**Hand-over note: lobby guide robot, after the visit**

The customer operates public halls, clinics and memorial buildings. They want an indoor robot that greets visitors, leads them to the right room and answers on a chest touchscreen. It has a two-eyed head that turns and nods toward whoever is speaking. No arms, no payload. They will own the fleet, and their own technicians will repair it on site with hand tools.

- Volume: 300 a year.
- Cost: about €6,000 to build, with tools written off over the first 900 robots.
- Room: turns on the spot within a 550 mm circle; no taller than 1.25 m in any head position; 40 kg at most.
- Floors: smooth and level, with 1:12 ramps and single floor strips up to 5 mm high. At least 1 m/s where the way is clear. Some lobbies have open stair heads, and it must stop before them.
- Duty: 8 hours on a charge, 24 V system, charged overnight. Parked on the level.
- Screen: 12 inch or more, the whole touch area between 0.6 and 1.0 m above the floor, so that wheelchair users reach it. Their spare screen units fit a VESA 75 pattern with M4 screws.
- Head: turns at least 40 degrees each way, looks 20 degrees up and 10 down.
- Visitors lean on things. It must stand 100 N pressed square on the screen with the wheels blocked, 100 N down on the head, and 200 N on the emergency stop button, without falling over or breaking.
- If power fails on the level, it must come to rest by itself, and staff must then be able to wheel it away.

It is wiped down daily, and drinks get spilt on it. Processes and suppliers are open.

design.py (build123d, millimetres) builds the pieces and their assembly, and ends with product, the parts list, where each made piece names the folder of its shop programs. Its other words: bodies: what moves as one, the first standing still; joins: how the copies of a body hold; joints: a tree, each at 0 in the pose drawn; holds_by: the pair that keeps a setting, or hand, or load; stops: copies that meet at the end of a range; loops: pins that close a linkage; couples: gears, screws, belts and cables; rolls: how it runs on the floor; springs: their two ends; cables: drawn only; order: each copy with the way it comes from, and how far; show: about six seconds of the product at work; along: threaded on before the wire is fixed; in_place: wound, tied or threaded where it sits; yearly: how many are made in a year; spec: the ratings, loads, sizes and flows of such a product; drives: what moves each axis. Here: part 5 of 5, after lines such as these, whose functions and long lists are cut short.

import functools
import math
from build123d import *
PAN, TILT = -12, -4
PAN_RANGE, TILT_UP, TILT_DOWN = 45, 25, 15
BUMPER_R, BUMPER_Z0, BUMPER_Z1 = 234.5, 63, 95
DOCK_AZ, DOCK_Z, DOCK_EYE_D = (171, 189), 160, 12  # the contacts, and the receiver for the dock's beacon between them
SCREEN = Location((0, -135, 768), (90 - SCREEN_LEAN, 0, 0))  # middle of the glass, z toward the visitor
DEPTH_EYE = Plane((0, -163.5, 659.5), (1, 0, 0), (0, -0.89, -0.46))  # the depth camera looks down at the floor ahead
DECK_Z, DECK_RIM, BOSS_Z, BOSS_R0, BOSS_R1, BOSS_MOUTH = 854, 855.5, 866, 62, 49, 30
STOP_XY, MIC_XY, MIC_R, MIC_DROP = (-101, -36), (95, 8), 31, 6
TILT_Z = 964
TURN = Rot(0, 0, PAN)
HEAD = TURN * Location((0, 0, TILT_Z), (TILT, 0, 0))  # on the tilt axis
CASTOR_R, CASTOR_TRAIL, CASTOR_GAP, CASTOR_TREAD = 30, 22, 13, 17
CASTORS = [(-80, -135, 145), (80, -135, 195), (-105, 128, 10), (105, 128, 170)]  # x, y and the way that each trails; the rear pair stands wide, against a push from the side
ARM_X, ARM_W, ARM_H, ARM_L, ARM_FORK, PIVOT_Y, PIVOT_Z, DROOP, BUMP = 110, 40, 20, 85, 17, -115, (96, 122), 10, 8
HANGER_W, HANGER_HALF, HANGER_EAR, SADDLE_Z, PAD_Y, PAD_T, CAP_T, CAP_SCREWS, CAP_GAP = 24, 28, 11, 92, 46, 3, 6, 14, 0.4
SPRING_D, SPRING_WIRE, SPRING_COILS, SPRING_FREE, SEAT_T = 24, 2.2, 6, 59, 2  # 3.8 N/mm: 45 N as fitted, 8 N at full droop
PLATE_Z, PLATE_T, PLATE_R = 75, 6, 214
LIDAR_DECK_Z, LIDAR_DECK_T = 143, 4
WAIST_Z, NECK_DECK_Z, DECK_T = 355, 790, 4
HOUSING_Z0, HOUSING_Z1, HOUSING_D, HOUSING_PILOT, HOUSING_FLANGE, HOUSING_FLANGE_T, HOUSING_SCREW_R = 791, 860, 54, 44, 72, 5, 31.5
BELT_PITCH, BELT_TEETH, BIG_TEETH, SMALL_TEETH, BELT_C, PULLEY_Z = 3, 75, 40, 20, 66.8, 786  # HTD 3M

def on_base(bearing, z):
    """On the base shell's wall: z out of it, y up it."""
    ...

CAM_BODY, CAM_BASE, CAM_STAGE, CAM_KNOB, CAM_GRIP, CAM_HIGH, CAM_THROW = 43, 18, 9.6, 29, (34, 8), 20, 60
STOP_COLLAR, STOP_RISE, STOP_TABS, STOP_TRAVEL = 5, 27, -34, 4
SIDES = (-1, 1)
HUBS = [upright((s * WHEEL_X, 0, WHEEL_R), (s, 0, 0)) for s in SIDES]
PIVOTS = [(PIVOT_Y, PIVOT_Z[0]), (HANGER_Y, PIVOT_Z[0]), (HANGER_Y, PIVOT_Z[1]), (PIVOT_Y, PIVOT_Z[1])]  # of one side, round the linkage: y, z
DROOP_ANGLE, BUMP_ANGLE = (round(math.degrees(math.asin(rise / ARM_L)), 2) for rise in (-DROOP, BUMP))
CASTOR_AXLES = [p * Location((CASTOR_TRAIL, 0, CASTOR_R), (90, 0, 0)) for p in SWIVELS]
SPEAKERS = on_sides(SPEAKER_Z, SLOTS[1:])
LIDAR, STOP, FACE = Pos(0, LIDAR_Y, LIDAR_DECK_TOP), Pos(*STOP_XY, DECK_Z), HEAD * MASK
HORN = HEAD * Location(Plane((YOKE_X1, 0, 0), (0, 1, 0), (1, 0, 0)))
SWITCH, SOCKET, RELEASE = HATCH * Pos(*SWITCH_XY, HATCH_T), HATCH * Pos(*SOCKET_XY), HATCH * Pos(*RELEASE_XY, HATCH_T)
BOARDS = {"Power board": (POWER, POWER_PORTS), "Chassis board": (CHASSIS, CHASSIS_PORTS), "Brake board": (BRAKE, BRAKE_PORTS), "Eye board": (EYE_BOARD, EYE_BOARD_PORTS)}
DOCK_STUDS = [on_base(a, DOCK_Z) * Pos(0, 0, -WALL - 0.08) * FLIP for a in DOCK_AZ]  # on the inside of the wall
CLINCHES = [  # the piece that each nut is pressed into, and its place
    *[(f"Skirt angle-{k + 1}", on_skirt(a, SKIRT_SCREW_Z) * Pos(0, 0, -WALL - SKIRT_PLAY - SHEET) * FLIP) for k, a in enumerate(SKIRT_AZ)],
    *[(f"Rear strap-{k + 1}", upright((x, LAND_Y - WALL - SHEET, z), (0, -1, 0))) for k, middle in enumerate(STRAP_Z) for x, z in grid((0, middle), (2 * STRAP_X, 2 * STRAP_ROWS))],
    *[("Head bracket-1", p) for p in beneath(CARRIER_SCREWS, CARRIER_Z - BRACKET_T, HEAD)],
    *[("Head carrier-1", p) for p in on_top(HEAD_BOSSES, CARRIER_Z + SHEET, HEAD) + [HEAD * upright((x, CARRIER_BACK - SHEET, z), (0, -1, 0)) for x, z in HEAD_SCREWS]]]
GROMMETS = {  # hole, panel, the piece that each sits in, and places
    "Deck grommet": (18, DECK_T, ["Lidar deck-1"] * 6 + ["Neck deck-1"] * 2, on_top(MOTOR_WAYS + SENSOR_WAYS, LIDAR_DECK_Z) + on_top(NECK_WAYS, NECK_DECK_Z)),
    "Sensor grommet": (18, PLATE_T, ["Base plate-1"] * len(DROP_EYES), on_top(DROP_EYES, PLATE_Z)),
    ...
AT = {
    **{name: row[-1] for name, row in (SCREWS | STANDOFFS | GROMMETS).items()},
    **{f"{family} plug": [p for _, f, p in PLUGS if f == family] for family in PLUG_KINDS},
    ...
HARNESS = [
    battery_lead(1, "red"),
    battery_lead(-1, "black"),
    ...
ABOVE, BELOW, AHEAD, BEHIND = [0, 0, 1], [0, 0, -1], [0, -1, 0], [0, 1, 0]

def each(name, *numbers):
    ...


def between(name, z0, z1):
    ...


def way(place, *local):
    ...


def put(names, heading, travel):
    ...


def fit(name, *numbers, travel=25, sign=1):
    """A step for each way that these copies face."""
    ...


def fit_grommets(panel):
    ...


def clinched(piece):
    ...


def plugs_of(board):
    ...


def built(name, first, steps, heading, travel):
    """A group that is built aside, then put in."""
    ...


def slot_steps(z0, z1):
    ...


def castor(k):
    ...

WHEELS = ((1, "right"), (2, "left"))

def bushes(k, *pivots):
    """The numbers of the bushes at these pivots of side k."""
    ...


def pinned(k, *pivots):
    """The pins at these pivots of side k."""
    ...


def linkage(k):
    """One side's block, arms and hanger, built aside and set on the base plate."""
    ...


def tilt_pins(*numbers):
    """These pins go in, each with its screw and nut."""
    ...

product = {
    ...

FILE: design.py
    "joins": [
        *[[f"Arm pad-{k}", "Base plate-1" if k < 3 else "Lidar deck-1", "glue"] for k in (1, 2, 3, 4)],
        *[[name, f"{seat}-{k}", "press"] for k in (1, 2) for seat, pivots in (("Pivot block", (0, 3)), ("Wheel hanger", (1, 2))) for name in each("Pivot bush", *bushes(k, *pivots))],
        *[[f"Cross pin-{4 * k - 3 + p}", seat, "press"] for k in (1, 2) for p in range(4) for seat in (f"Swing arm-{2 * k - (p < 2)}", pinned(k, p)[0])],
        *[[name, f"Pivot block-{k // 2 + 1}", "press"] for k, name in enumerate(each("Block dowel"))],
        *[[name, f"Pillar-{k % 2 + 1}", "press"] for k, name in enumerate(each("Datum pin"))],
        *[[name, "Base plate-1", "press"] for name in each("Outrigger dowel")],
        ["Bumper-1", "Bottom tray-1", "glue"], ["Lidar tub-1", "Lidar deck-1", "glue"],
        *[[name, "Base shell-1", "glue"] for name in (*each("Sonar"), "Dock eye-1")],
        *[[f"{name}-{k}", f"{seat}-{k}", "glue"] for k in (1, 2) for name, seat in (("Speaker duct", "Speaker"), ("Speaker gasket", "Speaker duct"))],
        *[[name, panel, "snap"] for kind, row in GROMMETS.items() for name, panel in zip(each(kind), row[2])],
        ["Waist light-1", "Waist band-1", "glue"], ["Harness block-1", "Waist deck-1", "glue"],
        *[[name, "Shoulder deck-1", "glue"] for name in each("Microphone membrane")],
        *[[f"Battery pad-{k}", "Battery strap-1" if k < 5 else "Battery tray-1", "glue"] for k in range(1, 7)],
        *[[name, seat, "press"] for name, (seat, _) in zip(each("Clinch nut"), CLINCHES)],
        *[[name, "Torso front-1", "glue"] for name in ("Chin-1", *each("Shell lug", 1, 2), *each("Side strip"), *each("Seam tab")[:6])], *[[name, "Torso back-1", "glue"] for name in each("Seam tab")[6:]],
        *[[name, "Screen bezel-1", "glue"] for name in ("Glass tape-1", "Screen camera-1")], ["Touch glass-1", "Glass tape-1", "glue"],
        *[[name, "Face mask-1", "glue"] for name in (*each("Eye ring", 1, 2), *each("Eye window", 1, 2), *each("Eye display", 1, 2), "Face lamp-1")],
        *[[name, f"{cover}-1", "press"] for kind, cover in (("Screen insert", "Screen back"), ("Shoulder insert", "Shoulder deck")) for name in each(kind)],  # knurled, and melted in with a hot tip
        *[[name, f"{board}-1", "solder"] for board in BOARDS for name in plugs_of(board)],
        *[[f"Pan bearing inner ring-{k}", "Spindle-1", "press"] for k in (1, 2)], ["Pan bearing outer ring-2", "Pan housing-1", "glue"],  # retaining compound; the lower outer ring floats on its wave washer
        ["Steady bearing outer ring-1", "Steady plate-1", "press"], ["Steady bearing inner ring-1", "Pan servo shaft-1", "glue"],
        ["Main switch-1", "Hatch-1", "snap"], ["Circlip-1", "Spindle-1", "snap"], ["Stop pin-1", "Spindle-1", "press"], ["Tilt bearing outer ring-1", "Head bracket-1", "press"],
    ],
    "joints": [
        *[joint for s, (k, side) in zip(SIDES, WHEELS) for joint in (
            {"name": f"{side} suspension", "type": "hinge", "on": "frame", "moves": f"{side} upper arm", "at": [s * ARM_X, *PIVOTS[3]], "axis": [1, 0, 0], "range": [DROOP_ANGLE, BUMP_ANGLE]},
            {"name": f"{side} lower arm", "type": "hinge", "on": "frame", "moves": f"{side} lower arm", "at": [s * ARM_X, *PIVOTS[0]], "axis": [1, 0, 0]},
            {"name": f"{side} hanger", "type": "hinge", "on": f"{side} upper arm", "moves": f"{side} hanger", "at": [s * ARM_X, *PIVOTS[2]], "axis": [1, 0, 0]},
            {"name": f"{side} wheel", "type": "hinge", "on": f"{side} hanger", "moves": f"{side} wheel", "at": list(HUBS[k - 1].position), "axis": [1, 0, 0]})],
        *[joint for k in (1, 2, 3, 4) for joint in (
            {"name": f"castor {k}", "type": "hinge", "on": "frame", "moves": f"castor {k}", "at": [*CASTORS[k - 1][:2], PLATE_Z], "axis": ABOVE},
            {"name": f"castor wheels {k}", "type": "hinge", "on": f"castor {k}", "moves": f"castor wheels {k}", "at": list(CASTOR_AXLES[k - 1].position), "axis": way(CASTOR_AXLES[k - 1])})],
        *[{"name": f"{side} anti-tip roller", "type": "hinge", "on": "frame", "moves": f"{side} anti-tip roller", "at": list(AT["Anti-tip roller"][k - 1].position), "axis": [1, 0, 0]} for k, side in WHEELS],
        {"name": "pan", "type": "hinge", "on": "frame", "moves": "neck", "at": [0, 0, HOUSING_Z1], "axis": ABOVE, "range": [-PAN_RANGE - PAN, PAN_RANGE - PAN]},
        {"name": "servo pulley", "type": "hinge", "on": "frame", "moves": "servo pulley", "at": [0, BELT_C, PULLEY_Z], "axis": ABOVE},
        {"name": "tilt", "type": "hinge", "on": "neck", "moves": "head", "at": [0, 0, TILT_Z], "axis": way(TURN, 1, 0, 0), "range": [-TILT_UP - TILT, TILT_DOWN - TILT]},
        {"name": "stop button", "type": "slide", "on": "frame", "moves": "stop button", "at": [*STOP_XY, DECK_Z + STOP_RISE], "axis": BELOW, "range": [0, STOP_TRAVEL], "holds_by": ["Stop button head-1", "Stop button body-1"]},  # it latches, and a twist lets it go
        {"name": "main switch", "type": "hinge", "on": "frame", "moves": "main switch", "at": list(SWITCH.position), "axis": way(SWITCH, -1, 0, 0), "range": [0, 20], "holds_by": ["Main switch rocker-1", "Main switch-1"]},
        {"name": "release knob", "type": "hinge", "on": "frame", "moves": "release knob", "at": list(RELEASE.position), "axis": way(RELEASE, 0, 0, -1), "range": [0, CAM_THROW], "holds_by": ["Release knob-1", "Release switch-1"]},
    ],
    "loops": [{"between": [f"{side} lower arm", f"{side} hanger"], "at": [s * ARM_X, *PIVOTS[1]], "axis": [1, 0, 0]} for s, (_, side) in zip(SIDES, WHEELS)],
    "stops": [{"joint": f"{side} suspension", "at": angle, "between": [f"Wheel hanger-{k}", f"Arm pad-{k + first}"]} for k, side in WHEELS for angle, first in ((DROOP_ANGLE, 0), (BUMP_ANGLE, 2))],
    "couples": [{"follows": "servo pulley", "drive": "pan", "between": ["Servo pulley-1", "Spindle pulley-1"], "belt": "Belt-1"}],
    "springs": [{"copy": f"Wheel spring-{k}", "from": [f"{side} hanger", [s * ARM_X, 0, SADDLE_Z + SEAT_T]], "to": ["frame", [s * ARM_X, 0, LIDAR_DECK_Z - SEAT_T]]} for s, (k, side) in zip(SIDES, WHEELS)],
    "rolls": {"along": AHEAD, "wheels": [["right wheel", "Tyre-1"], ["left wheel", "Tyre-2"]]},
    "drives": [
        *[{"joint": f"{side} wheel", "by": [f"Hub stator-{k}", f"Hub rotor-{k}"], "rated": 3, "peak": 8, "speed": 990} for k, side in WHEELS],
        {"joint": "pan", "by": ["Pan servo-1", "Pan servo shaft-1"], "rated": 1.9, "peak": 3, "speed": 60},  # what the belt bears; the servo's torque limit is set to it
        {"joint": "tilt", "by": ["Tilt servo-1", "Tilt servo horn-1"], "rated": 1.5, "peak": 4.4, "speed": 45},
    ],
    # Rails. The 24 V 25 Ah pack (XT60) is charged at 4 A through the socket or the dock contacts, each behind diodes. Either is reported to the chassis board, and the charger's plug bridges a third pin that locks the drives out.
    #   24 V drives, 25 A fuse, 23 A peak (10 A to each wheel driver, XT30, and the servos' converter): through two 30 A relays in series. The second closes only when a resistor has charged the drivers' capacitors.
    #   A third relay joins that resistor for half a second at most, and never while the stop button is down; the servos' converter starts only after the second relay.
    #   What the motors give back goes to the pack, or above 32 V to a brake resistor. The rail is measured behind the relays, so a welded contact shows at the next stop or start, and the drives stay off.
    #   Stop: each of the button's two closed contacts has its own timer and relay. When one opens, the chassis board has the drivers brake; 1.1 s later, whatever the board does, the relays drop and the drivers lose their enable.
    #   After the button's release the robot waits for a start on the screen.
    #   Brake board (24 V, 70 mA, XH; windings on VH): then, and at any loss of power, closed contacts put 1 ohm in each phase, which brakes with 47 N at 1.2 m/s. A second later, at 0.3 m/s or less, two more relays short the windings.
    #   The cam switch on the hatch opens that short without power, and staff wheel the robot at 0.3 m/s with 17 N. Braking is electrical only: shorted, the robot creeps down a 1:12 ramp at 0.12 m/s, so it parks on the level.
    #   24 V for the rest, 10 A fuse and main switch, feeds two step-down converters of 5 A. 12 V front, 3 A: front computer with speakers, cameras and microphones, and the display.
    #   12 V rear, 2.7 A: rear computer with depth camera, lidar, fan, waist light and chassis board.
    #   12 V servos, 5 A, from a third converter behind the relays: pan servo, tilt servo and eye board on one chain with the RS-485 pair (VH, through the spindle).
    #   5 V, 1 A, on the chassis board: sonars, drop sensors and dock receiver; 3.3 V for its controller. The eye board makes its own 5 V for the eye displays, which draw from their own flash, and the lamp.
    # Each hub motor: phases, Hall sensors and encoder in one lead through its axle to its driver, which takes RS-485 from the chassis board.
    #   The drivers' braking torque is limited to 1.6 N m: 51 N with the rolling resistance, 1.5 m/s2, and 0.8 s from full speed. The rear castors lift at 72 N. At rest each holds with 0.4 N m above what the slope asks, so that a shove rolls the robot.
    # Chassis board inputs: six sonar pairs, four drop sensors (analogue, through dividers that show a broken lead), the dock's receiver, both bumper zones (measured against their end resistors, so a broken lead stops the robot), its own gyro, the rails and the stop circuit; USB to the rear computer.
    # Speed: 1.2 m/s only while the depth camera sees floor 1 m ahead and the lidar a free way; else 0.4 m/s, and 0.25 m/s on ramps; 0.15 m/s backward and next to people.
    #   From 0.4 m/s, or 0.25 m/s downhill, the drop sensors stop it within 65 mm; the near edge of their cones lies 79 mm ahead of the castors.
    # Rear computer: lidar (Ethernet) and depth camera (USB). Front computer: display with touch and camera, face camera, microphones and both speakers. Ethernet joins the two.
    "cables": HARNESS,  # each lead to a cover that comes off has a loop of slack and a plug in line, and the leads are tied to the frame along their way
    "order": [
        {"put": ["Base plate-1"]},
        *fit("Outrigger dowel"), *fit_grommets("Base plate-1"), put(each("Arm pad", 1, 2), ABOVE, 20), *linkage(1), *linkage(2), *fit("Deck post"), *fit("Plate screw"),
        *[put([f"Hub stator-{k}", f"Hub rotor-{k}", f"Tyre-{k}"], BELOW, 90) for k in (1, 2)], put(each("Axle cap", 1, 2), BELOW, 20), *fit("Axle screw"),
        *fit("Sensor standoff"), *fit("Drop sensor"), *fit("Drop sensor screw", travel=90), *[put(castor(k), BELOW, 70) for k in (1, 2, 3, 4)], *fit("Castor washer"), *fit("Castor nut"),
        {"group": "battery strap", "steps": [{"put": ["Battery strap-1"]}, *fit("Battery pad", 1, 2, 3, 4, travel=10, sign=-1)]},
        *built("battery", ["Battery tray-1"], [*fit("Battery pad", 5, 6, travel=10, sign=-1), put("Battery-1", ABOVE, 70), put("@battery strap", ABOVE, 70)], BELOW, 150), *fit("Battery screw"),
        *fit("Tray standoff"), *built("tray", ["Bottom tray-1"], [put(["Bumper-1", *each("Ribbon switch", 1, 2)], BELOW, 60)], BELOW, 130), *fit("Tray screw"),
        *built("outrigger", ["Outrigger-1"], [step for k in (1, 2) for step in (*fit("Anti-tip roller", k, sign=-1), *tilt_pins(3 + k))], BELOW, 40), *fit("Outrigger screw", travel=40),
        *fit("Spring seat", 1, 2), put(each("Wheel spring", 1, 2), ABOVE, 60),

        *built("mast", ["Lidar deck-1"], [
            *fit_grommets("Lidar deck-1"), *fit("Spring seat", 3, 4), put(each("Arm pad", 3, 4), BELOW, 20), *fit("Pillar"), *fit("Pillar foot screw"), *fit("Datum pin", 1, 2, travel=30),
            *[put(each("Slot nut", *between("Slot nut", z - 0.5, z + 0.5)), ABOVE, NECK_DECK_Z + 10 - z) for z in sorted({round(p.position.Z) for p in AT["Slot nut"]})],
            *fit("Pillar angle", 1, 2), *fit("Angle screw", 1, 2, 3, 4), *slot_steps(0, 200), put(["Lidar body-1", "Lidar dome-1"], ABOVE, 20), *fit("Lidar screw"), put("Lidar tub-1", ABOVE, 70),
            *fit("Shell post"), *fit("Post screw"), *fit("Floor standoff")], ABOVE, 60), *fit("Deck screw"),
        *fit("Wheel driver"), *fit("Driver screw"), *fit("Board standoff", *range(1, 9)),
        *[step for board in ("Power board", "Chassis board") for step in built(board.lower(), [f"{board}-1"], [put(plugs_of(board), ABOVE, 10)], ABOVE, 60)], *fit("Board screw", *range(1, 9)),
        *built("base cover", ["Base shell-1"], [
            *[put([f"Sonar-{k}", *each("Sonar sleeve", 2 * k - 1, 2 * k)], way(p), 20) for k, p in enumerate(AT["Sonar"], 1)], put("Dock eye-1", way(on_base(180, DOCK_Z)), 20),
            *fit("Dock contact"), *fit("Dock washer"), *fit("Dock thin nut"), *[put([f"Dock terminal-{k}", f"Terminal sleeve-{k}"], way(p), 15) for k, p in enumerate(DOCK_STUDS, 1)],
            *fit("Dock spring washer"), *fit("Dock nut")], ABOVE, 700),
        *fit("Floor washer"), *fit("Floor screw"), *built("roof", ["Slot roof-1"], [put("Lidar hood-1", ABOVE, 60), *fit("Hood screw"), *fit("Hood nut")], ABOVE, 600),
        *[step for k in (1, 2) for step in built(f"skirt angle {k}", [f"Skirt angle-{k}"], clinched(f"Skirt angle-{k}"), ABOVE, 30)], *fit("Roof screw"),
        *built("brake board", ["Brake board-1"], [put(plugs_of("Brake board"), BEHIND, 10), *fit("Board spacer", travel=10, sign=-1)], BEHIND, 40), *fit("Brake board screw"),
        *built("waist", ["Waist deck-1"], [*fit("Pillar angle", 3, 4), *fit("Angle screw", 5, 6, 7, 8), *fit("Band standoff")], ABOVE, 450), *slot_steps(300, 400),
        put("Harness block-1", BEHIND, 200), put("Skirt front-1", ABOVE, 600), *fit("Flange screw"), *built("band", ["Waist band-1"], [put("Waist light-1", BELOW, 30)], ABOVE, 440),
        *fit("Shell lug", 3, 4, 5, 6), *fit("Lug screw", 3, 4, 5, 6), *fit("Datum pin", *range(3, 9), travel=30),
        *fit("Computer"), *fit("Speaker"), *slot_steps(500, 700), *[put(f"{name}-{k}", way(p), 20) for name in ("Speaker duct", "Speaker gasket") for k, p in enumerate(SPEAKERS, 1)],
        *built("bracket", ["Screen bracket-1"], fit_grommets("Screen bracket-1"), AHEAD, 60), *slot_steps(750, 800),
        {"group": "spindle", "steps": [{"put": ["Spindle-1"]}, put("Stop pin-1", BELOW, 12), put(["Pan bearing outer ring-2", "Pan bearing inner ring-2"], BELOW, 100)]},
        {"group": "pan bearings", "steps": [{"put": ["Pan housing-1"]}, put("@spindle", ABOVE, 100), put("Wave washer-1", BELOW, 40), put(["Pan bearing outer ring-1", "Pan bearing inner ring-1"], BELOW, 40), put("Circlip-1", BELOW, 30)]},
        {"group": "pan servo", "steps": [{"put": ["Servo plate-1"]}, put(["Pan servo-1", "Pan servo shaft-1"], ABOVE, 45), *fit("Pan servo screw"), put("Servo pulley-1", BELOW, 35), *fit("Small set screw", travel=8), *fit("Steady standoff")]},
        *built("pan unit", ["Neck deck-1"], [*fit_grommets("Neck deck-1"), put("@pan bearings", ABOVE, 35), *fit("Housing screw"), put("Spindle pulley-1", BELOW, 25), *fit("Big set screw", travel=8), put("@pan servo", ABOVE, 45),
                                             {"put": ["Belt-1"], "in_place": "wound"},  # looped over both pulleys with the servo plate slid in
                                             *built("steady", ["Steady plate-1"], [put(["Steady bearing outer ring-1", "Steady bearing inner ring-1"], BELOW, 10)], BELOW, 20), *fit("Steady screw"),
                                             *fit("Tension screw")], ABOVE, 110), *fit("Pillar top screw"),
        *built("shoulders", ["Shoulder deck-1"], [*fit("Shoulder insert"), *fit("Shoulder standoff"), put(["Stop button body-1", "Stop button head-1"], ABOVE, 15), put("Stop button nut-1", BELOW, 15), put("Stop button contacts-1", BELOW, 15),
                                                  *fit("Microphone membrane", travel=10), put("Microphone array-1", BELOW, 15), *fit("Microphone screw")], ABOVE, 85), *fit("Shoulder screw"),
        {"group": "chin", "steps": [{"put": ["Chin-1"]}, put("Depth camera-1", way(DEPTH_EYE.location, 0, 0, -1), 30), *fit("Chin screw")]},
        *built("chest", ["Torso front-1"], [put(each("Shell lug", 1, 2), BEHIND, 40), put(each("Side strip"), BEHIND, 20), put(each("Seam tab")[:6], BEHIND, 60), put("@chin", AHEAD, 60)], AHEAD, 200), *fit("Lug screw", 1, 2),
        {"group": "screen back", "steps": [{"put": ["Screen back-1"]}, *fit("Screen insert")]},
        *built("screen", ["Screen bezel-1"], [put("Screen camera-1", way(SCREEN, 0, 0, -1), 20), put("Glass tape-1", way(SCREEN), 20), put(["Touch glass-1", "Display-1", "Display frame-1"], way(SCREEN), 20),
                                              put("@screen back", way(SCREEN, 0, 0, -1), 20), *fit("Bezel screw")], way(SCREEN), 60), *fit("Screen screw", travel=260), *fit("Aerial"),
        *[step for k in (1, 2) for step in built(f"strap {k}", [f"Rear strap-{k}"], clinched(f"Rear strap-{k}"), BEHIND, 100)], *slot_steps(400, 500), *slot_steps(700, 750),
        *built("back", ["Torso back-1"], [put(each("Seam tab")[6:], AHEAD, 60)], BEHIND, 200), *fit("Back screw"),
        *built("hatch", ["Hatch-1"], [put("Fan-1", AHEAD, 20), *fit("Fan screw"), *fit("Fan nut"), put(["Main switch-1", "Main switch rocker-1"], BEHIND, 30), put("Charge socket-1", AHEAD, 20), put("Socket nut-1", BEHIND, 20),
                                      put("Release switch-1", AHEAD, 20), put("Release plate-1", BEHIND, 20), *fit("Release screw"), put("Release knob-1", BEHIND, 30)], BEHIND, 60),
        *fit("Hatch screw"),
        put(["Servo cheek-1", "Bearing cheek-1"], ABOVE, 20), *fit("Yoke screw"), put(["Tilt servo-1", "Tilt servo horn-1"], way(HORN), 35), *fit("Tilt servo screw"),
        *built("head bracket", ["Head bracket-1"], [*clinched("Head bracket-1"), *fit_grommets("Head bracket-1"), put(["Tilt bearing outer ring-1", "Tilt bearing inner ring-1"], way(HORN, 0, 0, -1), 10)], ABOVE, 45),
        *tilt_pins(1, 2, 3), *fit("Horn screw"),
        *[put(f"Neck half-{k + 1}", way(p, 0, -1, 0), 70) for k, p in enumerate(AT["Neck half"])], *fit("Neck screw", travel=12),
        {"group": "face", "steps": [{"put": ["Face mask-1"]}, put(each("Eye window", 1, 2), way(FACE), 10), put(each("Eye ring", 1, 2), way(FACE), 10),
                                    put([*each("Eye display", 1, 2), "Face camera-1", "Face lamp-1"], way(FACE, 0, 0, -1), 25), *fit("Camera screw")]},
        {"group": "eye board", "steps": [{"put": ["Eye board-1"]}, put(plugs_of("Eye board"), way(HEAD), 10)]},
        *built("carrier", ["Head carrier-1"], [*clinched("Head carrier-1"), *fit_grommets("Head carrier-1"), *fit("Board standoff", 9, 10, 11, 12), *fit("Standoff nut"), put("@eye board", way(HEAD), 20), *fit("Board screw", 9, 10, 11, 12),
                                               put("@face", way(FACE), 20), *fit("Face screw"), put("Head bottom-1", way(HEAD, 0, 0, -1), 70), *fit("Collar screw", travel=75)], way(HEAD), 80),
        *fit("Carrier screw"), put("Head top-1", way(HEAD, 0, 1, 0), 240), *fit("Head screw"),
        put("Skirt back-1", BEHIND, 180), *fit("Skirt screw"),
    ],
    "show": [
        {"light": True, "seconds": 0.4},
        {"move": {"pan": PAN_RANGE - PAN - 5, "tilt": 6}, "seconds": 1.2},
        {"move": {"pan": -PAN, "tilt": -TILT_UP - TILT + 3}, "seconds": 1},
        {"move": {"tilt": TILT_DOWN - TILT - 3}, "seconds": 0.7},
        {"move": {"roll": 80, "tilt": -TILT, **{f"castor {k + 1}": 90 - c[2] for k, c in enumerate(CASTORS)}}, "seconds": 0.6},
        {"move": {"roll": 560, **{f"castor wheels {k}": round(math.degrees(480 / CASTOR_R)) for k in (1, 2, 3, 4)}}, "seconds": 1.5},
        {"move": {"pan": 5 - PAN_RANGE - PAN, "tilt": 0}, "seconds": 1},
    ],
    "spec": {"size": [2 * BUMPER_R, 2 * BUMPER_R, None], "grams": 32000, "volts": 24, "run_hours": 8, "mates": [["Screen back-1", "VESA 75"]],  # mass and running time are estimates
             "loads": [{"on": "Stop button body-1", "newtons": 200, "way": BELOW}, {"on": "Head top-1", "newtons": 100, "way": BELOW}, {"on": "Screen bezel-1", "newtons": 100, "way": way(SCREEN, 0, 0, -1)}]},  # a visitor's hand
}
